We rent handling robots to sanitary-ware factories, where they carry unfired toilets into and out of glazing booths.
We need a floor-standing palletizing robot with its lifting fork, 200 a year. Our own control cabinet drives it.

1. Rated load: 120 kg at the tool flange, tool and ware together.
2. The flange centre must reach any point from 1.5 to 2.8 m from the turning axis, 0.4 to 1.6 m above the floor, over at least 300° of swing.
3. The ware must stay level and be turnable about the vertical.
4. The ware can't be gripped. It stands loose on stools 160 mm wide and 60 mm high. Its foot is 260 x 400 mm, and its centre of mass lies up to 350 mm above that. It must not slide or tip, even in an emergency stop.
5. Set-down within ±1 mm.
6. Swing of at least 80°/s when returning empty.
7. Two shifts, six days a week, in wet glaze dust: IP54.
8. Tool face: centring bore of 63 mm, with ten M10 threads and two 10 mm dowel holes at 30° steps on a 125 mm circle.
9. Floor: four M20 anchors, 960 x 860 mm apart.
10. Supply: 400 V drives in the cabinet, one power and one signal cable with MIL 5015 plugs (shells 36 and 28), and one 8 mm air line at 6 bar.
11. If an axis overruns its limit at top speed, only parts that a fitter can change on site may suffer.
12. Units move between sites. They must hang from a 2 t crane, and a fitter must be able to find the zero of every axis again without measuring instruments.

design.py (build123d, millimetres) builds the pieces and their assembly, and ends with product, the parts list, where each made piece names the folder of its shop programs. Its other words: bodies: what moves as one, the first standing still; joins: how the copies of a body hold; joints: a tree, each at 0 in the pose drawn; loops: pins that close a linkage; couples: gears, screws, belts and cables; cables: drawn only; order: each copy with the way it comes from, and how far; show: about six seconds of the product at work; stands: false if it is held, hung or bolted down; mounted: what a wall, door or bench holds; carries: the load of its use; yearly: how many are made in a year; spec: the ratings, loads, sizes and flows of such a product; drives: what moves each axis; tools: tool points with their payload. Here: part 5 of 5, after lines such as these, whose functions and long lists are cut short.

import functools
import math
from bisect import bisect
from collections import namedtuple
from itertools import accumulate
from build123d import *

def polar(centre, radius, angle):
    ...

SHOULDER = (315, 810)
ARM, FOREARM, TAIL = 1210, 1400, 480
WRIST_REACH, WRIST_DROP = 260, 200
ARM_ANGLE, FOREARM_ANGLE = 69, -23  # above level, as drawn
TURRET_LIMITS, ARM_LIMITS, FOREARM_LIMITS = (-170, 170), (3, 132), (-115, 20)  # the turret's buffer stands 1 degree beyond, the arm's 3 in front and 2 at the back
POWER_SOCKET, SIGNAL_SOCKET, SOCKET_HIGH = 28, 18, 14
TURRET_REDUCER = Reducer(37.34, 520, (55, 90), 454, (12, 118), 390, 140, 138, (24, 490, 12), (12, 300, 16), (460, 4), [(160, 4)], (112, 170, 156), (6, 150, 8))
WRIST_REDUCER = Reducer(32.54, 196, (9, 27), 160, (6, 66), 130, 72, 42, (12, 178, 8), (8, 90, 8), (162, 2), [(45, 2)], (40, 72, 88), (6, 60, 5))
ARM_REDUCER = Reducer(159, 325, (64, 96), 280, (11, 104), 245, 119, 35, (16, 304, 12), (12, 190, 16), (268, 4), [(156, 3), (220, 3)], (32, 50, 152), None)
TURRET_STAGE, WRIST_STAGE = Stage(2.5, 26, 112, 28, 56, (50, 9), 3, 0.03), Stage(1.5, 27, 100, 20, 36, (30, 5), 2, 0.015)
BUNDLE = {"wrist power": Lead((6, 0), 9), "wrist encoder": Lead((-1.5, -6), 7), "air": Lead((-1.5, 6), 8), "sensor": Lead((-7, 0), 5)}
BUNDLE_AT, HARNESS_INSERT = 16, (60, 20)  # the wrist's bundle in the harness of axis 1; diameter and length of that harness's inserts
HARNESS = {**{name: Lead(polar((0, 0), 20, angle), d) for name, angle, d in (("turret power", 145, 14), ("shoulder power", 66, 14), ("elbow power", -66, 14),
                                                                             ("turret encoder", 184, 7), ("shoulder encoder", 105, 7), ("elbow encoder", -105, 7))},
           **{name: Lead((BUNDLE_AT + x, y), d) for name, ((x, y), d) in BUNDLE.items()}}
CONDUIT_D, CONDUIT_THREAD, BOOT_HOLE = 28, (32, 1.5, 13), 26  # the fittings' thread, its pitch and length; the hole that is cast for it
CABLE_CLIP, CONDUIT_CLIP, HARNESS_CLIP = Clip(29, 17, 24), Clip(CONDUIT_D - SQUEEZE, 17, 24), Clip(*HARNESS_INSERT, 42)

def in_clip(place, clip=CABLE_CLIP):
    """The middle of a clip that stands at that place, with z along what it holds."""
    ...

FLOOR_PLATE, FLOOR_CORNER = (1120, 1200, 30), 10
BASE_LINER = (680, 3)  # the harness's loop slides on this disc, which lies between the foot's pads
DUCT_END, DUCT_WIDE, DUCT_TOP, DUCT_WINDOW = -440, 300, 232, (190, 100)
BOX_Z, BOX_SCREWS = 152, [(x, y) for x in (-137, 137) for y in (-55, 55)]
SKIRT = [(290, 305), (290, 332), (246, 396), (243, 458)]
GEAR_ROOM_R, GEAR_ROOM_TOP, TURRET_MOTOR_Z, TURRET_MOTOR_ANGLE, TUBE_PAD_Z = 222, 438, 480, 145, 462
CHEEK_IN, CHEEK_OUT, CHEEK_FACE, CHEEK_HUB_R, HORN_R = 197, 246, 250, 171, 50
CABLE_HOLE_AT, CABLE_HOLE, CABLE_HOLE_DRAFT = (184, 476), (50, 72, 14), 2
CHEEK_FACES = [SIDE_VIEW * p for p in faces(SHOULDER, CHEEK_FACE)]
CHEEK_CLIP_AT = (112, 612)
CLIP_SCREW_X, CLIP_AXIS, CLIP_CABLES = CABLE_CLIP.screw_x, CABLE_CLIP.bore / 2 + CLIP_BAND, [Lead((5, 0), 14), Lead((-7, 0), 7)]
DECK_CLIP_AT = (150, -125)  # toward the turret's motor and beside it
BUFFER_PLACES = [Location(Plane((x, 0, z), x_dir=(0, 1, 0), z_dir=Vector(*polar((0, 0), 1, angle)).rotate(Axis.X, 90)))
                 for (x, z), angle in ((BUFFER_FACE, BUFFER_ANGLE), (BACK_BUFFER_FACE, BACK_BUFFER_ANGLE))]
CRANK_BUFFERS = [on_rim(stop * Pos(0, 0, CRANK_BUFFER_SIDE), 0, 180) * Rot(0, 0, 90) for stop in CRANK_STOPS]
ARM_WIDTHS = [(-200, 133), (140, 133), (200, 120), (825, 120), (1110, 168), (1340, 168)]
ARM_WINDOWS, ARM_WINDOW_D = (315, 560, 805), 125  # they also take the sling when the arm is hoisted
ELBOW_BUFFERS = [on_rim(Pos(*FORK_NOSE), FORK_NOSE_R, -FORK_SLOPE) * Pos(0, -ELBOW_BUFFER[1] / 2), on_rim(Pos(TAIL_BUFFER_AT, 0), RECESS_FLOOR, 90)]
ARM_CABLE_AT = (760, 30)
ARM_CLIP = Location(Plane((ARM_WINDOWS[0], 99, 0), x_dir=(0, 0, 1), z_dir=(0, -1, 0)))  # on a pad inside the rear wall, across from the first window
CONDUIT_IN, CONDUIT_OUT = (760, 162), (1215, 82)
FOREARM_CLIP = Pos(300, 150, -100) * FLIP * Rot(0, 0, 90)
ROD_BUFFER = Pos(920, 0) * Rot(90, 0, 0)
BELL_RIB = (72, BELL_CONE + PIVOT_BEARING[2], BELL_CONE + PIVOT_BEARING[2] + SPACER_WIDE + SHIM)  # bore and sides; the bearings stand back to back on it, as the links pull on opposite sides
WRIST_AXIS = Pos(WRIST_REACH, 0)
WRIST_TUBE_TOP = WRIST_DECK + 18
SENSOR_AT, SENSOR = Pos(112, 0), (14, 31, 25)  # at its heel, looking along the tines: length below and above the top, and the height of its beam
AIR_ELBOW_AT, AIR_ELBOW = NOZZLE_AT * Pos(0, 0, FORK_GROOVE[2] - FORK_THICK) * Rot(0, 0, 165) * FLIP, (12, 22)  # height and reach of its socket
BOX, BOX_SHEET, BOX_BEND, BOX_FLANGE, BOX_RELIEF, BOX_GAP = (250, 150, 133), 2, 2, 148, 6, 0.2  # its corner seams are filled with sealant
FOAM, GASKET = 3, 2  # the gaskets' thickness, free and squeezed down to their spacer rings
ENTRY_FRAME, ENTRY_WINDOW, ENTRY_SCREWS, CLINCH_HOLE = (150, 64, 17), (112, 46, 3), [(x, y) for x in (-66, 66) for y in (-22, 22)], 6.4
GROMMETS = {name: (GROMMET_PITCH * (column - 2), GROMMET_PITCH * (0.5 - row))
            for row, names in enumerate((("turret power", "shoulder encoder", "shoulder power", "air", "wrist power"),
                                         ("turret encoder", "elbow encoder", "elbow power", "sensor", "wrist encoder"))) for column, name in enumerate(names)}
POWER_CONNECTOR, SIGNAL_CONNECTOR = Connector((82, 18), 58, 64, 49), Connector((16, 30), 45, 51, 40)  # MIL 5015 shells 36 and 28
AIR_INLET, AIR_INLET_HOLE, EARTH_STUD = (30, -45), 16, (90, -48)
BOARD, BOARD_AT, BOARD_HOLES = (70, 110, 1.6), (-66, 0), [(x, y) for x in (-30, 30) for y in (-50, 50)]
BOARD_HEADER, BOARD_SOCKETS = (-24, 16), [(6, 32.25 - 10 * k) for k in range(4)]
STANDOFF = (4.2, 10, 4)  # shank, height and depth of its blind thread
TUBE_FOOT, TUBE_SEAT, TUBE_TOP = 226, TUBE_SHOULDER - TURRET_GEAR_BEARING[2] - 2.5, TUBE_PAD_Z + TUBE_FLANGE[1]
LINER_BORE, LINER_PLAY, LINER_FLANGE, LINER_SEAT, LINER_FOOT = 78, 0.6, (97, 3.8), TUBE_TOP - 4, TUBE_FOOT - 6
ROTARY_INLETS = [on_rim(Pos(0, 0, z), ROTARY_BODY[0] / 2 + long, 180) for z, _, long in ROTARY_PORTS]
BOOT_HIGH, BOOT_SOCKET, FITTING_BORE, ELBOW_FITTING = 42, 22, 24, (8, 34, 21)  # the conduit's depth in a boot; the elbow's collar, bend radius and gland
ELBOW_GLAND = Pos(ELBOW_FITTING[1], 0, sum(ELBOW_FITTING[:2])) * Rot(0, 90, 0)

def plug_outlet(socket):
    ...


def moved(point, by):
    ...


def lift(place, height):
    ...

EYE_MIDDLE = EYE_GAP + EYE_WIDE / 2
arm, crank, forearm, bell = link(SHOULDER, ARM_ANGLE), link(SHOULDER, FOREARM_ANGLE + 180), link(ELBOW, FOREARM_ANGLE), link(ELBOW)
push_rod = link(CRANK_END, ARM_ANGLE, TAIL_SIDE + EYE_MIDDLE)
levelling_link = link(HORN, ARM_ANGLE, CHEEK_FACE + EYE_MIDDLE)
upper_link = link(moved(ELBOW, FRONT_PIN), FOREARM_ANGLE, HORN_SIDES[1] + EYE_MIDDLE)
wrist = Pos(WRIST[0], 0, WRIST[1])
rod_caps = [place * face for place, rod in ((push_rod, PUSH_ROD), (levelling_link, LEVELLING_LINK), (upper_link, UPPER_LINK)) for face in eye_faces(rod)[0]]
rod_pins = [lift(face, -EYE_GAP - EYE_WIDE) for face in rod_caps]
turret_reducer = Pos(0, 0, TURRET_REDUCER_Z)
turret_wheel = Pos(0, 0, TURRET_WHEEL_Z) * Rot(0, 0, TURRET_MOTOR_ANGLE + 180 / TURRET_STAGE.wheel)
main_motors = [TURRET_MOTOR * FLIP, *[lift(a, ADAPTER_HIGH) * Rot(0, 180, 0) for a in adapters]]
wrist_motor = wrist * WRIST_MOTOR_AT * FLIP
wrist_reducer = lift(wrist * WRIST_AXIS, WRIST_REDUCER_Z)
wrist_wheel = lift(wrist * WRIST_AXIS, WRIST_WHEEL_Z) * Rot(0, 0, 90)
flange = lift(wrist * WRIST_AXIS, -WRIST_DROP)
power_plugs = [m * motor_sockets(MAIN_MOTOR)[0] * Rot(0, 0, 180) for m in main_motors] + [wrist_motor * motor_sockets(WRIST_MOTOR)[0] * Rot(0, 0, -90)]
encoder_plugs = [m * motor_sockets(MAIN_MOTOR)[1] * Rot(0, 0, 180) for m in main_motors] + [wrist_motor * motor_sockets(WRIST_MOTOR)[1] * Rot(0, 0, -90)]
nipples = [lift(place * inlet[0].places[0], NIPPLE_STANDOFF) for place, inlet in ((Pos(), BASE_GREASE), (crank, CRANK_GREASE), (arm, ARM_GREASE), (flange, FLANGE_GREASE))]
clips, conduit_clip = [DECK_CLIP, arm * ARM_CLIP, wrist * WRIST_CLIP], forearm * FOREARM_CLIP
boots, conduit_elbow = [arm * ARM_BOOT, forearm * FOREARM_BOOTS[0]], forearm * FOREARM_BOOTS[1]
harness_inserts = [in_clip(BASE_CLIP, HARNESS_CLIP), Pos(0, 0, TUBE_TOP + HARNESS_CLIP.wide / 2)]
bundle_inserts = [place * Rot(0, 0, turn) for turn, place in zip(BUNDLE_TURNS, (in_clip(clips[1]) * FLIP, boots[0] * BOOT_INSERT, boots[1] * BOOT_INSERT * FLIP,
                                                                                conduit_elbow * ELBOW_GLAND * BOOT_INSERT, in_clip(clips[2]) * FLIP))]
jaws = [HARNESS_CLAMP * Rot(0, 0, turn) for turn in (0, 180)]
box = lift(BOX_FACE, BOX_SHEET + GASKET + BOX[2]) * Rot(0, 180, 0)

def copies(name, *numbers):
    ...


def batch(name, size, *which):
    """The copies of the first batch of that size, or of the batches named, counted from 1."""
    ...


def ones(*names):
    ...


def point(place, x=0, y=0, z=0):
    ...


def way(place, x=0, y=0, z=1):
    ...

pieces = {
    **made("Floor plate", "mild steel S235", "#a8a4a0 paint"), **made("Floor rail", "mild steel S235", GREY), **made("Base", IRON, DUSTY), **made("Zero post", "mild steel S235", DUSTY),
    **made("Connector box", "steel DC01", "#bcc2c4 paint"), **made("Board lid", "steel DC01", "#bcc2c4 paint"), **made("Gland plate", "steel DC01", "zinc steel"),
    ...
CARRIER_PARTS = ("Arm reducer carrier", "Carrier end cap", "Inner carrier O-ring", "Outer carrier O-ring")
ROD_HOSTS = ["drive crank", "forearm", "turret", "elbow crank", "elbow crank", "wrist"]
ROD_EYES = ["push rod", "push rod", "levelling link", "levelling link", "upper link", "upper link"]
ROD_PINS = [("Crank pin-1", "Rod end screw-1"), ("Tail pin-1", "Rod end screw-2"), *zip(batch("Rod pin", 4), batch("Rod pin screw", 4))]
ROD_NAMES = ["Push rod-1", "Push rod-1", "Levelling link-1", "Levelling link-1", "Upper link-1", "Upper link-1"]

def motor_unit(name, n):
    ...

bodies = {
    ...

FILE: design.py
    "turret": ones("Turret", "Turret reducer case", "Turret O-ring", "Turret cable tube", "Turret gear bearing inner ring", "Stop dog", "Tube liner", "Cable clip") + ["Harness insert-2"]
    + batch("Turret case screw", 24) + batch("Turret tube screw", 4) + [c for n in (1, 2, 3) for c in motor_unit("Main motor", n)] + batch("Main motor screw", 12) + batch("Arm case screw", 32)
    + [c for name in ("Power plug", "Encoder plug", "Clip insert") for c in batch(name, 3)] + batch("Grease plug", 5) + batch("Buffer screw", 8) + copies("Clip screw", 1, 4, 5, 6, 7)
    + [c for name in ("Arm reducer case", "Arm O-ring", "Motor adapter", "Input seal", "Shoulder buffer", "Crank buffer", "Cheek clip", "Cheek grommet", "Harness jaw", "Jaw screw") for c in batch(name, 2)],
    "turret gear": ones("Turret reducer input", "Turret centre gear", "Turret gear bearing outer ring") + batch("Turret gear screw", 6),
    "turret rotor": ones("Main motor rotor", "Main motor key", "Turret pinion", "Turret pinion washer", "Turret pinion screw"),
    "elbow rotor": ["Main motor rotor-2", "Main motor key-2", "Arm reducer input gear-1", "Draw bolt-1", "Draw bolt seal-1"],
    "shoulder rotor": ["Main motor rotor-3", "Main motor key-3", "Arm reducer input gear-2", "Draw bolt-2", "Draw bolt seal-2"],
    "lower arm": ones("Lower arm", "Foot bearing outer ring", "Open elbow cover", "Closed elbow cover", "Pivot seal", "Conduit boot") + batch("Bundle insert", 2) + ["Grease nipple-3"]
    + [f"{name}-2" for name in (*CARRIER_PARTS, "Cable clip", "Clip screw")] + batch("Elbow buffer", 2) + batch("Buffer screw", 4, 3)
    + batch("Arm carrier screw", 12, 2) + batch("Elbow seal", 2) + batch("Elbow bearing outer ring", 2) + batch("Elbow shim", 2) + batch("Elbow cover screw", 12),
    "drive crank": ones("Drive crank", "Foot bearing inner ring", "Foot bearing retainer", "Crank pin keeper", "Keeper screw", *CARRIER_PARTS) + ["Grease nipple-2"]
    + batch("Arm carrier screw", 12) + batch("Retainer screw", 6),
    "forearm": ones("Forearm", "Elbow shaft", "Elbow sleeve", "Pivot spacer", "Crank shim", "Conduit elbow", "Conduit clip") + ["Conduit boot-2"] + copies("Clip screw", 8, 9) + copies("Bundle insert", 3, 4)
    + [c for name in ("Elbow spacer", "Wrist seal", "Elbow bearing inner ring", "Pivot bearing inner ring") for c in batch(name, 2)] + batch("Pivot bearing outer ring", 2, 2)
    + copies("Pivot end plate", 1, 3) + copies("Pivot end screw", 1, 3),
    "push rod": ones("Push rod", "Rod buffer"),
    "levelling link": ["Levelling link-1"],
    "elbow crank": ones("Elbow crank", "Crank seal", "Pivot cap") + batch("Pivot bearing outer ring", 2) + batch("Pivot cap screw", 6),
    "upper link": ["Upper link-1"],
    "wrist": ones("Wrist housing", "Wrist reducer case", "Wrist O-ring", "Wrist tube seal", "Rotary joint stator", "Torque arm screw")
    + motor_unit("Wrist motor", 1) + batch("Wrist case screw", 12) + batch("Wrist motor screw", 4)
    + ones("Wrist shaft", "Wrist spacer") + ["Pivot end plate-2", "Pivot end screw-2"] + batch("Wrist sleeve", 2) + batch("Wrist shim", 2)
    + batch("Pivot bearing inner ring", 2, 2) + copies("Pivot cap", 2, 3) + batch("Wrist sleeve screw", 12)
    + ["Power plug-4", "Encoder plug-4", "Cable clip-3", "Clip screw-3", "Grease plug-6", "Bundle insert-5"],
    "wrist gear": ones("Wrist reducer input", "Wrist centre gear", "Wrist gear bearing outer ring") + batch("Wrist gear screw", 6),
    "wrist rotor": ones("Wrist motor rotor", "Wrist motor key", "Wrist pinion", "Wrist pinion washer", "Wrist pinion screw"),

    "flange": ones("Tool flange", "Wrist reducer carrier", "Wrist carrier O-ring", "Wrist cable tube", "Wrist gear bearing inner ring", "Fork", "Part sensor", "Air outlet", "Air nozzle")
    + ones("Rotary joint rotor", "Rotary joint set screw") + ["Grease nipple-4", "Grease way O-ring-2"]
    + batch("Wrist tube screw", 4) + batch("Flange screw", 8) + batch("Fork pad", 2) + ones("Fork dowel", "Fork diamond pin") + batch("Fork screw", 10),
}
for n, (host, eye) in enumerate(zip(ROD_HOSTS, ROD_EYES), 1):
    bodies[host] += [*ROD_PINS[n - 1], f"Rod spacer-{n}", f"Rod end plate-{n}"] + batch("Rod bearing inner ring", 2, n)
    bodies[eye] += [f"Rod seal-{n}", f"Rod shim-{n}", f"Rod cap-{n}"] + batch("Rod bearing outer ring", 2, n) + batch("Rod cap screw", 4, n)

pressed = [("Turret tube seal-1", "Base-1"), ("Wrist tube seal-1", "Wrist housing-1"), ("Crank seal-1", "Elbow crank-1"), ("Pivot seal-1", "Open elbow cover-1"),
           ("Foot bearing inner ring-1", "Drive crank-1"), ("Crank pin-1", "Drive crank-1"), ("Wrist motor key-1", "Wrist motor rotor-1"),
           ("Stop dog-1", "Turret-1"), ("Stop buffer-1", "Stop pin-1"), ("Well plug-1", "Base-1"), *[(c, "Turret-1") for c in batch("Cheek grommet", 2)],
           *[(f"{axis} gear bearing outer ring-1", f"{axis} centre gear-1") for axis in ("Turret", "Wrist")],
           *[(f"Main motor key-{n}", f"Main motor rotor-{n}") for n in (1, 2, 3)], *[(f"Rod seal-{n}", name) for n, name in enumerate(ROD_NAMES, 1)],
           *[(c, "Board lid-1") for c in batch("Board standoff", 4)], *[(c, "Connector box-1") for c in batch("Lid stud", 6)], *[(c, "Gland plate-1") for c in batch("Entry frame nut", 4)],
           *[pair for n in (1, 2) for pair in ((f"Input seal-{n}", f"Motor adapter-{n}"), (f"Elbow seal-{n}", "Lower arm-1"), (f"Wrist seal-{n}", "Forearm-1"),
                                               (f"Carrier end cap-{n}", f"Arm reducer carrier-{n}"))],
           *[(c, "Floor plate-1") for c in ones("Base dowel", "Base diamond pin")], *[(c, "Fork-1") for c in ones("Fork dowel", "Fork diamond pin")]]
# Bought rings, seals, keys and dowels bring their own interference, and standoffs, nuts and studs are clinched; all are drawn at their nominal size
joins = [*[[*pair, "press"] for pair in pressed],
         *[[c, "Floor plate-1", "weld"] for c in batch("Floor rail", 2)],  # stitch fillet welds
         *[[c, "Fork-1", "glue"] for c in batch("Fork pad", 2)],
         ["Stop pin-1", "Base-1", "rests"], ["Base liner-1", "Floor plate-1", "rests"],
         *[[f"Clip insert-{n}", clip, "clamp"] for n, clip in enumerate(("Cheek clip-1", "Cheek clip-2", "Cable clip-1"), 1)],
         *[[f"Bundle insert-{n}", holder, "clamp"] for n, holder in enumerate(("Cable clip-2", "Conduit boot-1", "Conduit boot-2", "Conduit elbow-1", "Cable clip-3"), 1)],
         ["Harness insert-1", "Base clip-1", "clamp"], *[["Harness insert-2", jaw, "clamp"] for jaw in batch("Harness jaw", 2)]]

NEAR, FAR, ABOVE, BELOW, BEHIND, AHEAD = [0, -1, 0], [0, 1, 0], [0, 0, 1], [0, 0, -1], [-1, 0, 0], [1, 0, 0]


def hinge(name, on, place, axis=NEAR, **more):
    return {"name": name, "type": "hinge", "on": on, "moves": more.pop("moves", name), "at": point(place), "axis": axis, **more}


# The linkage is open, so the robot works behind a fence. The controller keeps the angle between the two arms within 22.5 and 157.5 degrees; each range is listed alone
OPEN_ELBOW_AT = 42.5 - ARM_ANGLE  # the shoulder's angle at which the parallelogram lets the elbow run through all its range
joints = [
    hinge("turret", "base", lift(turret_reducer, 60), ABOVE, range=list(TURRET_LIMITS)),
    hinge("turret gear", "turret", turret_wheel, ABOVE),
    hinge("turret rotor", "turret", main_motors[0], ABOVE),
    hinge("shoulder", "turret", CHEEK_FACES[1], moves="lower arm", range=[a - ARM_ANGLE for a in ARM_LIMITS]),
    hinge("shoulder rotor", "turret", main_motors[2]),
    hinge("elbow", "turret", CHEEK_FACES[0], moves="drive crank", range=[a - FOREARM_ANGLE for a in FOREARM_LIMITS], after={"shoulder": OPEN_ELBOW_AT}),
    hinge("elbow rotor", "turret", main_motors[1]),
    hinge("forearm", "lower arm", forearm),
    hinge("push rod", "drive crank", push_rod),
    hinge("levelling link", "turret", levelling_link),
    hinge("elbow crank", "forearm", lift(bell, BELL_RIB[1])),
    hinge("upper link", "elbow crank", upper_link),
    hinge("wrist", "forearm", wrist),
    hinge("flange", "wrist", wrist_reducer, ABOVE, range=[-360, 360]),
    hinge("wrist gear", "wrist", wrist_wheel, ABOVE),
    hinge("wrist rotor", "wrist", wrist_motor, ABOVE),
]
loops = [{"between": [ROD_EYES[k], ROD_HOSTS[k]], "at": point(rod_pins[k], z=EYE_MIDDLE), "axis": NEAR} for k in (1, 3, 5)]
couples = [
    {"follows": "turret gear", "drive": "turret", "ratio": TURRET_REDUCER.ratio, "between": ones("Turret reducer input", "Turret reducer carrier"), "unit": True},
    {"follows": "turret rotor", "drive": "turret gear", "ratio": -TURRET_STAGE.wheel / TURRET_STAGE.pinion, "between": ones("Turret pinion", "Turret centre gear")},
    *[{"follows": f"{axis} rotor", "drive": axis, "ratio": ARM_REDUCER.ratio, "between": [f"Arm reducer input gear-{n}", f"Arm reducer carrier-{n}"], "unit": True}
      for n, axis in ((1, "elbow"), (2, "shoulder"))],
    {"follows": "wrist gear", "drive": "flange", "ratio": -WRIST_REDUCER.ratio, "between": ones("Wrist reducer input", "Wrist reducer carrier"), "unit": True},
    {"follows": "wrist rotor", "drive": "wrist gear", "ratio": -WRIST_STAGE.wheel / WRIST_STAGE.pinion, "between": ones("Wrist pinion", "Wrist centre gear")},
]
# Main motors give 35 N m rated and 82 at their drives' current limit, the wrist motor 4.8 and 14; the gearing passes 80 to 85 per cent, and no more than its reducer's rating.
# Rated torque holds up to 1500 rpm, 57 degrees a second. The top speeds are for the few tenths of a second in mid-move: at 2650 rpm the back-EMF is 340 V.
drives = [
    {"joint": "turret", "by": ones("Main motor stator", "Main motor rotor"), "rated": 4500, "peak": 11000, "speed": 90, "brake": True},
    {"joint": "shoulder", "by": ["Main motor stator-3", "Main motor rotor-3"], "rated": 4700, "peak": 11000, "speed": 100, "brake": True},
    {"joint": "elbow", "by": ["Main motor stator-2", "Main motor rotor-2"], "rated": 4700, "peak": 11000, "speed": 100, "brake": True},
    {"joint": "flange", "by": ones("Wrist motor stator", "Wrist motor rotor"), "rated": 420, "peak": 1050, "speed": 195, "brake": True},
]


def put(names, side=None, travel=100):
    return {"put": [names] if isinstance(names, str) else names, **({"from": side, "travel": travel} if side else {})}


def aside(name, steps, side, travel):
    """A group that is built on the bench, and its way in."""
    return [{"group": name, "steps": steps}, put("@" + name, side, travel)]


def rings(name, n=1):
    return [f"{name} outer ring-{n}", f"{name} inner ring-{n}"]


def motor_steps(name, n, place):
    return [put(motor_unit(name, n) + [f"{name} rotor-{n}"]), put(f"{name} key-{n}", way(place, 1, 0, 0), 120)]


def pinion_steps(axis):
    return [put(f"{axis} {part}-1", BELOW, 100) for part in ("pinion", "pinion washer", "pinion screw")]


def gear_steps(axis, n):
    return [put(ones(f"{axis} reducer case", f"{axis} reducer carrier", f"{axis} reducer input")), put(f"{axis} O-ring-1", ABOVE), put([f"{axis} carrier O-ring-1", f"Grease way O-ring-{n}"], BELOW),
            put(f"{axis} centre gear-1", ABOVE), put(batch(f"{axis} gear screw", 6), ABOVE), put(rings(f"{axis} gear bearing"), ABOVE)]


def plug_steps(n):
    return [put(f"Power plug-{n}", way(power_plugs[n - 1]), 200), put(f"Encoder plug-{n}", way(encoder_plugs[n - 1]), 200)]


def arm_drive_steps(n, side):
    inward = [-v for v in side]
    reducer = [put([f"Arm reducer {part}-{n}" for part in ("case", "carrier")]), put([f"{name}-{n}" for name in CARRIER_PARTS[1:]], inward)]
    motor = motor_steps("Main motor", n + 1, main_motors[n]) + [put(f"{name}-{n}", inward) for name in ("Arm reducer input gear", "Draw bolt seal", "Draw bolt")]
    return [*aside(f"reducer {n + 1}", reducer, side, 200), put(batch("Arm carrier screw", 12, n), side, 200), put(f"Arm O-ring-{n}", side),
            *aside(f"adapter {n}", [put(f"Motor adapter-{n}"), put(f"Input seal-{n}", side), put(copies("Grease plug", 2 * n, 2 * n + 1), side)], side, 150),
            put(batch("Arm case screw", 16, n), side, 150), *aside(f"motor {n + 1}", motor, side, 180), put(batch("Main motor screw", 4, n + 1), side, 400), *plug_steps(n + 1)]


def pin_step(n):
    return put(ROD_PINS[n - 1][0], way(rod_caps[n - 1]), 220)


def eye_steps(n):
    parts = [f"Rod seal-{n}", rings("Rod bearing", 2 * n - 1), f"Rod spacer-{n}", rings("Rod bearing", 2 * n), f"Rod end plate-{n}", ROD_PINS[n - 1][1],
             f"Rod shim-{n}", f"Rod cap-{n}", batch("Rod cap screw", 4, n)]
    return [put(part, way(rod_caps[n - 1]), 130) for part in parts]


def rod_steps(n):
    return [pin_step(n), *eye_steps(n)]


def nipple_step(n):
    return put(f"Grease nipple-{n}", way(nipples[n - 1]), 40)


def clip_steps(n, insert):
    return [put(f"{name}-{n}", way(clips[n - 1]), 50) for name in ("Cable clip", "Clip screw")] + [put(insert, way(clips[n - 1], 0, 1, 0), 30)]


def fitting_steps(fitting, place, n, mouth):
    return [put(fitting, way(place), 50), put(f"Bundle insert-{n}", way(mouth), 50)]


def buffer_steps(pad, n, place):
    return [put(part, way(place), 200) for part in (pad, batch("Buffer screw", 2, n))]


def cap_steps(n, side):
    return [put(f"Pivot cap-{n}", side), put(batch("Wrist sleeve screw", 6, n - 1) if n > 1 else batch("Pivot cap screw", 6), side)]


# The leads are finished on the bench and drawn in from their motors' ends, crimped contacts first, which snap into the panel connectors while the box stands off.
# Clips, glands, clamp and entry frame close round them.
# The reducers are filled with grease last, from the nipples, with their plugs out. Neither has a step
order = [
    put("Floor plate-1"), put(batch("Floor rail", 2), ABOVE), put(ones("Base dowel", "Base diamond pin"), ABOVE), put("Base liner-1", ABOVE),
    *aside("foot", [*gear_steps("Turret", 1), put("Turret-1", ABOVE, 200), put(batch("Turret case screw", 24), BELOW),
                    put("Stop dog-1", BELOW), put("Cheek grommet-1", NEAR), put("Cheek grommet-2", FAR),
                    *aside("base", [put("Base-1"), put("Turret tube seal-1", ABOVE), put("Zero post-1", ABOVE), put(batch("Zero post screw", 2), ABOVE), nipple_step(1),
                                    put("Stop pin-1", ABOVE, 200), put("Well plug-1", ABOVE), put("Stop buffer-1", ABOVE),
                                    put("Base clip-1", BELOW), put(copies("Clip screw", 10, 11), BELOW), put("Harness insert-1", AHEAD, 30)], BELOW, 150),
                    put(batch("Turret carrier screw", 12), BELOW, 280),
                    *aside("tube", [put("Turret cable tube-1"), put("Tube liner-1", ABOVE, 260)], ABOVE, 900),
                    *aside("harness clamp", [put("Harness insert-2"), *[put(f"{name}-{n}", way(jaw, 0, 1, 0), 60) for name in ("Harness jaw", "Jaw screw") for n, jaw in enumerate(jaws, 1)]], ABOVE, 700),
                    put(batch("Turret tube screw", 4), ABOVE, 700), put("Grease plug-1", ABOVE, 700), *clip_steps(1, "Clip insert-3"),
                    *[step for n, place in enumerate(BUFFER_PLACES, 1) for step in buffer_steps(f"Shoulder buffer-{n}", n, place)],
                    *[step for n, place in enumerate(CRANK_BUFFERS, 1) for step in buffer_steps(f"Crank buffer-{n}", n + 2, place)]], ABOVE, 150),
    put(batch("Base washer", 8), ABOVE), put(batch("Base bolt", 8), ABOVE, 130),
    *aside("motor 1", motor_steps("Main motor", 1, main_motors[0]) + pinion_steps("Turret"), ABOVE, 750), put(batch("Main motor screw", 4), ABOVE, 700), *plug_steps(1),
    *aside("lower arm", [put("Lower arm-1"), *fitting_steps("Conduit boot-1", boots[0], 2, boots[0]), nipple_step(3), *clip_steps(2, "Bundle insert-1"),
                         *[step for n, place in enumerate(ELBOW_BUFFERS, 1) for step in buffer_steps(f"Elbow buffer-{n}", n + 4, arm * place)],
                         *aside("crank", [put("Drive crank-1"), put(rings("Foot bearing"), FAR), put("Foot bearing retainer-1", FAR), put(batch("Retainer screw", 6), FAR),
                                          nipple_step(2), pin_step(1), put("Crank pin keeper-1", NEAR), put("Keeper screw-1", NEAR),
                                          *aside("push rod", [put("Push rod-1"), put("Rod buffer-1", way(push_rod * ROD_BUFFER))], FAR, 100), *eye_steps(1)], NEAR, 100)], ABOVE, 500),
    *arm_drive_steps(1, NEAR), *arm_drive_steps(2, FAR),
    *aside("forearm", [put("Forearm-1"), *fitting_steps("Conduit boot-2", boots[1], 3, boots[1]), *fitting_steps("Conduit elbow-1", conduit_elbow, 4, conduit_elbow * ELBOW_GLAND),
                       put(rings("Pivot bearing", 3), NEAR), put("Wrist seal-1", NEAR), put("Wrist spacer-1", FAR, 130), put(rings("Pivot bearing", 4), FAR), put("Wrist seal-2", FAR)], way(arm, 1, 0, 0), 400),
    *[put(part, side, 130) for n, side in ((1, NEAR), (2, FAR)) for part in (f"Elbow spacer-{n}", f"Elbow seal-{n}", rings("Elbow bearing", n), f"Elbow shim-{n}")],
    put("Elbow shaft-1", FAR, 480), put("Closed elbow cover-1", FAR), put(batch("Elbow cover screw", 6, 2), FAR), put("Elbow sleeve-1", NEAR, 130),
    *aside("cover", [put("Open elbow cover-1"), put("Pivot seal-1", FAR)], NEAR, 130), put(batch("Elbow cover screw", 6), NEAR, 130),
    pin_step(2), put("Pivot end plate-3", FAR), put("Pivot end screw-3", FAR), *eye_steps(2),
    *aside("elbow crank", [put("Elbow crank-1"), put(rings("Pivot bearing", 1), FAR), put("Crank seal-1", FAR)], NEAR, 100),
    *[put(part, NEAR) for part in ("Pivot spacer-1", "Crank shim-1", rings("Pivot bearing", 2), "Pivot end plate-1", "Pivot end screw-1")], *cap_steps(1, NEAR),
    put("Levelling link-1", NEAR, 450), *rod_steps(3), *rod_steps(4),
    *aside("wrist", [put("Wrist housing-1"), put("Wrist tube seal-1", ABOVE, 400), *aside("wrist gearing", gear_steps("Wrist", 2), BELOW, 150), put(batch("Wrist case screw", 12), BELOW),
                     put("Wrist cable tube-1", BELOW, 200), put(batch("Wrist tube screw", 4), BELOW),
                     put("Tool flange-1", BELOW), put(batch("Flange screw", 8), BELOW), nipple_step(4), put("Grease plug-6", ABOVE, 400),
                     put(ones("Rotary joint rotor", "Rotary joint stator"), ABOVE, 400), put("Rotary joint set screw-1", FAR), put("Torque arm screw-1", ABOVE, 400),
                     *aside("motor 4", motor_steps("Wrist motor", 1, wrist_motor) + pinion_steps("Wrist"), ABOVE, 450), put(batch("Wrist motor screw", 4), ABOVE, 400), *plug_steps(4)], way(forearm, 1, 0, 0), 300),
    *[put(part, side, 130) for n, side in ((1, NEAR), (2, FAR)) for part in (f"Wrist shim-{n}", f"Wrist sleeve-{n}")],
    put("Wrist shaft-1", FAR, 300), put("Pivot end plate-2", NEAR), put("Pivot end screw-2", NEAR), *cap_steps(2, NEAR), *cap_steps(3, FAR),
    put("Upper link-1", way(upper_link, 0, 1, 0), 300), *rod_steps(5), *rod_steps(6),
    *aside("fork", [put("Fork-1"), put(batch("Fork pad", 2), ABOVE), put(ones("Fork dowel", "Fork diamond pin", "Part sensor", "Air nozzle"), ABOVE), put("Air outlet-1", BELOW)], BELOW, 100),
    put(batch("Fork screw", 10), BELOW),
    *[put(part, side) for n, side in ((1, NEAR), (2, FAR)) for part in (f"Cheek clip-{n}", copies("Clip screw", 2 * n + 2, 2 * n + 3))], put(batch("Clip insert", 2), ABOVE, 30),
    put("Conduit clip-1", FAR, 50), put(copies("Clip screw", 8, 9), FAR, 50), *clip_steps(3, "Bundle insert-5"),
    *aside("gland plate", [put("Gland plate-1"), put(batch("Entry frame nut", 4), AHEAD), put("Entry frame-1", BEHIND), put(batch("Entry frame screw", 4), BEHIND)], BEHIND, 200),
    put("Box gasket-1", BEHIND, 200), put(batch("Box spacer", 4), BEHIND, 200),
    *aside("box", [put("Connector box-1"), put(batch("Lid stud", 6), AHEAD, 160), put(ones("Power connector", "Signal connector", "Air inlet", "Earth screw"), BEHIND),
                   put(batch("Connector screw", 8) + ["Air inlet nut-1", "Earth toothed washer-5"], AHEAD, 160), put("Earth nut-1", AHEAD, 160)], BEHIND, 200),
    put(batch("Earth toothed washer", 4), BEHIND, 200), put(batch("Box screw", 4), BEHIND, 200), put("Lid gasket-1", BEHIND), put(batch("Lid spacer", 6), BEHIND),
    *aside("lid", [put("Board lid-1"), put(batch("Board standoff", 4), BEHIND), put("Encoder board-1", AHEAD), put(batch("Board screw", 4), AHEAD)], BEHIND, 100),
    put(batch("Lid nut", 6), BEHIND),
]


def route(body, place, radius, *corners):
    """A cable's way along straights through the corners, bent to that radius: body, point and direction at the ends and the middle of each bend."""
    at = [(place * Pos(*c)).position for c in corners]
    ways = [(b - a).normalized() for a, b in zip(at, at[1:])]
    stations = [(body, at[0], ways[0])]
    for corner, before, after in zip(at[1:], ways, ways[1:]):
        reach = radius * math.tan(math.radians(before.get_angle(after) / 2))
        middle = corner + (after - before).normalized() * (math.hypot(radius, reach) - radius)
        stations += [(body, corner - before * reach, before), (body, middle, (before + after).normalized()), (body, corner + after * reach, after)]
    return stations + [(body, at[-1], ways[-1])]


def beside(stations, across):
    """The way of a cable that starts that far from the middle of its bundle, and keeps its place in it."""
    across, shifted = Vector(across), []
    for (body, at, heading), (_, _, last) in zip(stations, stations[:1] + stations):
        if last.cross(heading).length > 1e-6:
            across = across.rotate(Axis((0, 0, 0), last.cross(heading)), last.get_angle(heading))
        shifted.append((body, at + across, heading))
    return shifted


def terminal(body, place, depth=0, sign=1):
    """A cable's end on the axis of a place, heading out of it, or with sign -1 into it."""
    return [(body, lift(place, depth).position, Vector(way(place)) * sign)]


def cable(d, finish, *parts):
    return {"d": d, "finish": finish, "through": [[body, [round(v, 2) for v in at], [round(v, 4) for v in heading]] for part in parts for body, at, heading in part]}


def through(body, insert, size=CABLE_CLIP):
    return terminal(body, insert, -size.wide / 2) + terminal(body, insert, size.wide / 2)


def laid(legs, lead):
    """A lead's way in a bundle, each of whose legs starts in an insert."""
    return [station for insert, stations in legs for station in beside(stations, way(insert, *lead.at, 0))]


def into_plug(body, plug, socket):
    return terminal(body, plug * plug_outlet(socket), -0.5 * socket, -1)


def service_loop(name, d, end):
    """A lead's way in the box, from its contact to that end."""
    start, (rise, *corners, last) = CONTACTS[name], SERVICE_LOOPS[name]
    return route("base", box, BEND * d, start, (*start[:2], rise), *corners, (*end[:2], last), end)


def up_the_tube(name):
    """From its contact round its loop in the box, through the entry frame, under the stop pin's boss, round a loose turn in the base and up through the turret's clamp."""
    (y, z), lead = GROMMETS[name], HARNESS[name]
    hole = (harness_inserts[0] * Pos(*lead.at, -HARNESS_CLIP.wide / 2)).position
    duct = route("base", Pos(), BEND * lead.d, (DUCT_END, y, BOX_Z + z), (DUCT_DROP[0] + z / 2, y, BOX_Z + z), (DUCT_DROP[1] + lead.at[1] / 4, hole.Y, hole.Z), tuple(hole))
    return service_loop(name, lead.d, (y, z, ENTRY_FACE)) + duct[:-1] + laid(base_harness, lead)


def to_turret_motor(name, plug, socket, hole, arch, swing, level, radius):
    """In an arch of that height and swing, through the clip on the deck, and round the motor at that level."""
    radial = Rot(0, 0, TURRET_MOTOR_ANGLE)
    (x, y, _), end = ((radial.inverse() * place).position for place in (Pos(*HARNESS[name].at), plug * plug_outlet(socket)))
    (clip, side), low = moved(DECK_CLIP_AT, (0, -hole.at[0])), SKIRT[-1][1] + CLIP_AXIS
    corners = [(x, y, CLAMP_TOP), (x, y, CLAMP_TOP + arch), (x + swing, side, low + 0.6 * radius), (clip - 40, side, low), (clip + 40, side, low), (end.X, side, level), (end.X, end.Y, level), tuple(end)]
    return up_the_tube(name) + route("turret", radial, radius, *corners)[1:-1] + into_plug("turret", plug, socket)


def to_arm_motor(name, plug, socket, hole, arch, span, level, knee, radius):
    """In an arch of that height and span, through the cheek's grommet at that level, and up through its clip to a knee, to the motor on its side of the clamp."""
    (x, y), end = HARNESS[name].at, (plug * plug_outlet(socket)).position
    side, grommet, clip = math.copysign(1, y), CABLE_HOLE_AT[0] + hole.at[0], CHEEK_CLIP_AT[0] + hole.at[0]
    out = side * (CHEEK_OUT + CLIP_AXIS)
    corners = [(x, y, CLAMP_TOP), (x, y, CLAMP_TOP + arch), (grommet, side * span, level + 10), (grommet, side * 330, level), (clip, out, level + 95), (clip, out, knee), (end.X, side * 420, end.Z), tuple(end)]
    return up_the_tube(name) + route("turret", Pos(), radius, *corners)[1:-1] + into_plug("turret", plug, socket)


CLAMP_TOP, BOARD_TOP, PANEL_BACK, ENTRY_FACE = TUBE_TOP + HARNESS_CLIP.wide, STANDOFF[1] - GASKET - BOX_SHEET + BOARD[2] + 2, 18, BOX[2] + GASKET - ENTRY_FRAME[2]
BEND = 3.1  # a lead's least bend radius, in diameters
CONTACTS = {**{f"{axis} power": (*moved(POWER_CONNECTOR.at, at), PANEL_BACK) for axis, at in (("turret", (8, 8)), ("shoulder", (-10, 8)), ("elbow", (-10, -10)), ("wrist", (8, -10)))},
            **{f"{axis} encoder": (*moved(BOARD_AT, at), BOARD_TOP) for axis, at in zip(("turret", "shoulder", "elbow", "wrist"), BOARD_SOCKETS)},
            "air": (*AIR_INLET, PANEL_BACK), "sensor": (*moved(SIGNAL_CONNECTOR.at, (-10, -8)), PANEL_BACK), "board": (*SIGNAL_CONNECTOR.at, PANEL_BACK)}
# Each lead lies in a service loop in the box: the wired box stands 200 off the gland plate, for the contacts and the entry frame's screws, and the lid comes 150 out with its leads plugged in.
# A loop is the height of its first bend, its corners, and the height of its last bend
SERVICE_LOOPS = {"turret power": (48, (198, -70, 166), (53, -60, 66), (-28, -62, 59), 85), "shoulder power": (57, (194, 18, 159), (62, -62, 101), (-13, 5, -21), 112),
                 "elbow power": (43, (18, 33, 84), (-41, 86, 143), (-115, 9, 72), 57), "wrist power": (76, (-1, 59, 74), (-128, 4, 52), (-17, -38, 91), 85),
                 "turret encoder": (28, (-23, 79, 46), (79, -25, 38), (12, -35, 47), 97), "shoulder encoder": (30, (-4, -40, 47), (38, -36, 30), (108, 7, 16), 39),
                 "elbow encoder": (42, (-48, -72, 29), (44, -30, 25), (-4, 27, 24), 109), "wrist encoder": (29, (-14, -45, 49), (76, -75, 19), (92, 29, 53), 66),
                 "air": (52, (91, -46, 69), (47, 69, 64), (-41, 61, 59), 78), "sensor": (55, (-121, 44, 92), (-70, -6, 101), (86, -84, 106), 99),
                 "board": (77, (-69, 38, 22), (-77, -71, 62), (100, -15, -12), 64)}
# The harness twists only between the base's clip and the turret's clamp, over 1.45 m: 120 degrees a metre either way, in robot cable that is rated for 180
LOOP_Z, DUCT_DROP = FLOOR_PLATE[2] + BASE_LINER[1] + 25.5, (-404, -374)
base_clip_x, _, base_clip_z = harness_inserts[0].position
BASE_LOOP = [(base_clip_x, 0, base_clip_z), (-215, 0, base_clip_z), (-85, -165, LOOP_Z), (165, -165, LOOP_Z), (165, 165, LOOP_Z), (0, 165, LOOP_Z), (0, 0, LOOP_Z), (0, 0, LINER_FOOT)]
base_harness = list(zip(harness_inserts, (through("base", harness_inserts[0], HARNESS_CLIP) + route("base", Pos(), 80, *BASE_LOOP)[1:], through("turret", harness_inserts[1], HARNESS_CLIP))))
CONDUIT_SIDE = -in_clip(FOREARM_CLIP, CONDUIT_CLIP).position.Z
boot_side = ARM_WIDTHS[2][1] + BOOT_HIGH
conduit = (terminal("lower arm", boots[0], BOOT_HIGH - BOOT_SOCKET) + route("lower arm", arm, 100, (*ARM_CABLE_AT, -boot_side), (*ARM_CABLE_AT, -boot_side - 115), (ARM, 0, -boot_side - 80))
           + route("forearm", forearm, 100, (FOREARM_CLIP.position.X - 20, FOREARM_CLIP.position.Y, -CONDUIT_SIDE), (410, FOREARM_CLIP.position.Y, -CONDUIT_SIDE), (580, 315, -100),
                   (CONDUIT_IN[0], 320, 0), (CONDUIT_IN[0], CONDUIT_IN[1] + BOOT_HIGH, 0)) + terminal("forearm", boots[1], BOOT_HIGH - BOOT_SOCKET, -1))
elbow_corner, elbow_mouth = CONDUIT_OUT[1] + sum(ELBOW_FITTING[:2]), CONDUIT_OUT[0] + sum(ELBOW_FITTING[1:])
arm_clip_y, foot_slot = ARM_CLIP.position.Y - CLIP_AXIS, polar(SHOULDER, 230, 218)
wrist_bundle = list(zip([harness_inserts[1], *bundle_inserts], (
    route("turret", Pos(), 60, (BUNDLE_AT, 0, CLAMP_TOP), (BUNDLE_AT, 0, 577), (foot_slot[0], 0, foot_slot[1]))[1:]
    + route("lower arm", arm, 60, (0, 0, 0), (50, -28, 0), (200, arm_clip_y, 0), (ARM_WINDOWS[0], arm_clip_y, 0))[:-1],
    through("lower arm", bundle_inserts[0]) + route("lower arm", arm, 60, (ARM_WINDOWS[0], arm_clip_y, 0), (430, arm_clip_y, 0), (*ARM_CABLE_AT, 0), (*ARM_CABLE_AT, -boot_side))[1:-1],
    through("lower arm", bundle_inserts[1]) + conduit[1:-1],
    through("forearm", bundle_inserts[2]) + route("forearm", forearm, 50, (*CONDUIT_IN, 0), (CONDUIT_IN[0], 70, 0), (CONDUIT_OUT[0], 0, 0), (*CONDUIT_OUT, 0))[1:-1]
    + route("forearm", forearm, ELBOW_FITTING[1], (*CONDUIT_OUT, 0), (CONDUIT_OUT[0], elbow_corner, 0), (elbow_mouth, elbow_corner, 0))[1:-2],
    through("forearm", bundle_inserts[3]) + route("forearm", forearm, 42, (elbow_mouth, elbow_corner, 0), (elbow_mouth + 45, elbow_corner, 0), (elbow_mouth + 50, elbow_corner - 10, -70))[1:]
    + terminal("wrist", wrist * Pos(0, 175, 0) * Rot(0, 165, 0)),
    through("wrist", bundle_inserts[4]))))


def to_wrist(name):
    return up_the_tube(name) + laid(wrist_bundle, BUNDLE[name])


def to_rotary_joint(name, inlet, radius):
    """Over the wrist's far wall, and round behind its motor."""
    bundle, end = to_wrist(name), (wrist * WRIST_AXIS * Pos(0, 0, WRIST_TUBE_TOP) * inlet).position
    start, heading = bundle[-1][1:]
    corner = start + heading * 35
    return bundle + route("wrist", Pos(), radius, start, corner, (corner.X + 15, 0, end.Z), end)[1:]


def in_the_fork(start, radius, *corners):
    """From the rotary joint down the tube, with which it turns, and along the fork's groove."""
    level = AIR_ELBOW_AT.position.Z - AIR_ELBOW[0]
    return route("flange", flange, radius, (*start, WRIST_DROP + WRIST_TUBE_TOP), (*start, level), *[(*c, level) if len(c) == 2 else c for c in corners])


# Supply: the cabinet, which is left out, takes 400 V three-phase through a breaker of 25 A. Its four servo drives feed the motors through the power connector:
#   axes 1 to 3 with 16.5 A, limited to 39 A, on 4 x 4 mm2 each; axis 4 with 4 A, limited to 12 A, on 4 x 1 mm2.
# 24 V, 5 A from the cabinet, fused there: four brake outputs (1.2 A on axes 1 to 3, 0.8 A on axis 4), each on a pair in its motor's cable,
# and, over the rotary joint's rings, the part sensor (20 mA) with its two inputs.
# 5 V, 0.8 A from the drives: signal connector, the board's fuse of 1.1 A, four encoder cables, which also carry the serial pairs and the thermistors.
#   The board's 3.6 V cell keeps the turn counts, through a Schottky diode and 100 ohms, which leave 3.4 V; it is changed with the 5 V on.
# Stop: the buttons on cabinet and pendant and the fence's gate switch make the drives slow down on the path (category 1); then two contactors in series open ahead of them, and the brakes' 24 V drops.
#   A piece only lies on the fork's pads, so the controller always keeps the fork under 0.3 g, in such a stop too, unless the fork is proved empty.
#   That takes all three of: the sensor's two opposite outputs changed over at the last set-down, they still read empty, and the holding torque of axis 3 is the bare fork's.
#   A dusty lens never changes over and a broken lead leaves both outputs low, so either keeps the limit on; so does every pick-up and every start.
# Earth: from the power connector to the stud in the box, by the box's toothed washers to the base, and in each motor cable to its motor and the link that carries it.
# Air: 6 bar from a valve in the cabinet, through the box and the rotary joint to the fork's nozzle, which blows the glaze dust off the pads, and to the jet that keeps the sensor's lens clean.
# Each cable is drawn as one sheath, without its single cores and its plug at the board
HOSE = "#d8dad8 rubber"
cables = [
    cable(14, HOSE, to_turret_motor("turret power", power_plugs[0], POWER_SOCKET, CLIP_CABLES[0], 70, 30, 520, 44)),
    cable(14, HOSE, to_arm_motor("shoulder power", power_plugs[2], POWER_SOCKET, CLIP_CABLES[0], 90, 110, 480, 680, 50)),
    cable(14, HOSE, to_arm_motor("elbow power", power_plugs[1], POWER_SOCKET, CLIP_CABLES[0], 90, 110, 480, 680, 50)),
    cable(9, HOSE, to_wrist("wrist power"), into_plug("wrist", power_plugs[3], POWER_SOCKET)),
    cable(7, HOSE, to_turret_motor("turret encoder", encoder_plugs[0], SIGNAL_SOCKET, CLIP_CABLES[1], 60, 0, 560, 22)),
    cable(7, HOSE, to_arm_motor("shoulder encoder", encoder_plugs[2], SIGNAL_SOCKET, CLIP_CABLES[1], 40, 170, 465, 655, 24)),
    cable(7, HOSE, to_arm_motor("elbow encoder", encoder_plugs[1], SIGNAL_SOCKET, CLIP_CABLES[1], 40, 170, 465, 690, 24)),
    cable(7, HOSE, to_wrist("wrist encoder"), into_plug("wrist", encoder_plugs[3], SIGNAL_SOCKET)),
    cable(8, HOSE, to_rotary_joint("air", ROTARY_INLETS[0], 28)),
    cable(8, HOSE, in_the_fork((-5, 5), 26, (SENSOR_AT.position.X, 9.6), tuple((AIR_ELBOW_AT * Pos(AIR_ELBOW[1] - 14, 0, AIR_ELBOW[0])).position))),
    cable(5, HOSE, to_rotary_joint("sensor", ROTARY_INLETS[1], 22)),
    cable(5, HOSE, in_the_fork((0, -6), 15.5, (SENSOR_AT.position.X, 0), (SENSOR_AT.position.X, 0, 4 - SENSOR[0]))),
    cable(10, "grey rubber", service_loop("board", 10, (*moved(BOARD_AT, BOARD_HEADER), BOARD_TOP))),
    cable(5, "#9bbf2a rubber", route("base", box, 18, (POWER_CONNECTOR.at[0] + 20, POWER_CONNECTOR.at[1], 18), (POWER_CONNECTOR.at[0] + 20, POWER_CONNECTOR.at[1], 50), (*EARTH_STUD, 50), (*EARTH_STUD, 16))),
    cable(CONDUIT_D, "black rubber", conduit),
]

product = {
    "name": "Four-axis palletizing robot, 120 kg",
    "yearly": 200,
    "pieces": pieces,
    "bodies": bodies,
    "joins": joins,
    "joints": joints,
    "loops": loops,
    "couples": couples,
    "drives": drives,
    "tools": [{"on": "Tool flange-1", "at": point(flange), "payload_kg": 120}],
    "cables": cables,
    "order": order,
    "show": [{"move": {"shoulder": -12, "elbow": -4}, "seconds": 0.9},
             {"move": {"shoulder": 12, "elbow": 20}, "seconds": 1.3},
             {"move": {"turret": 60, "flange": -60}, "seconds": 2.2},
             {"move": {"shoulder": -54, "elbow": 14}, "seconds": 1.6},
             {"move": {"turret": 0, "shoulder": 0, "elbow": 0, "flange": 0}, "seconds": 1.4}],
    "stands": False,
    "mounted": ["Floor plate-1"],  # by four M20 anchors, which belong to the floor
    "carries": [{"on": ["Fork pad-1", "Fork pad-2"], "newtons": 1050}],
    "spec": {"grams": 1_480_000, "volts": 400, "ip": 54,
             "mates": [["Tool flange-1", "PCD 125"]], "loads": [{"on": "Tool flange-1", "newtons": 1180, "way": BELOW}]},
}
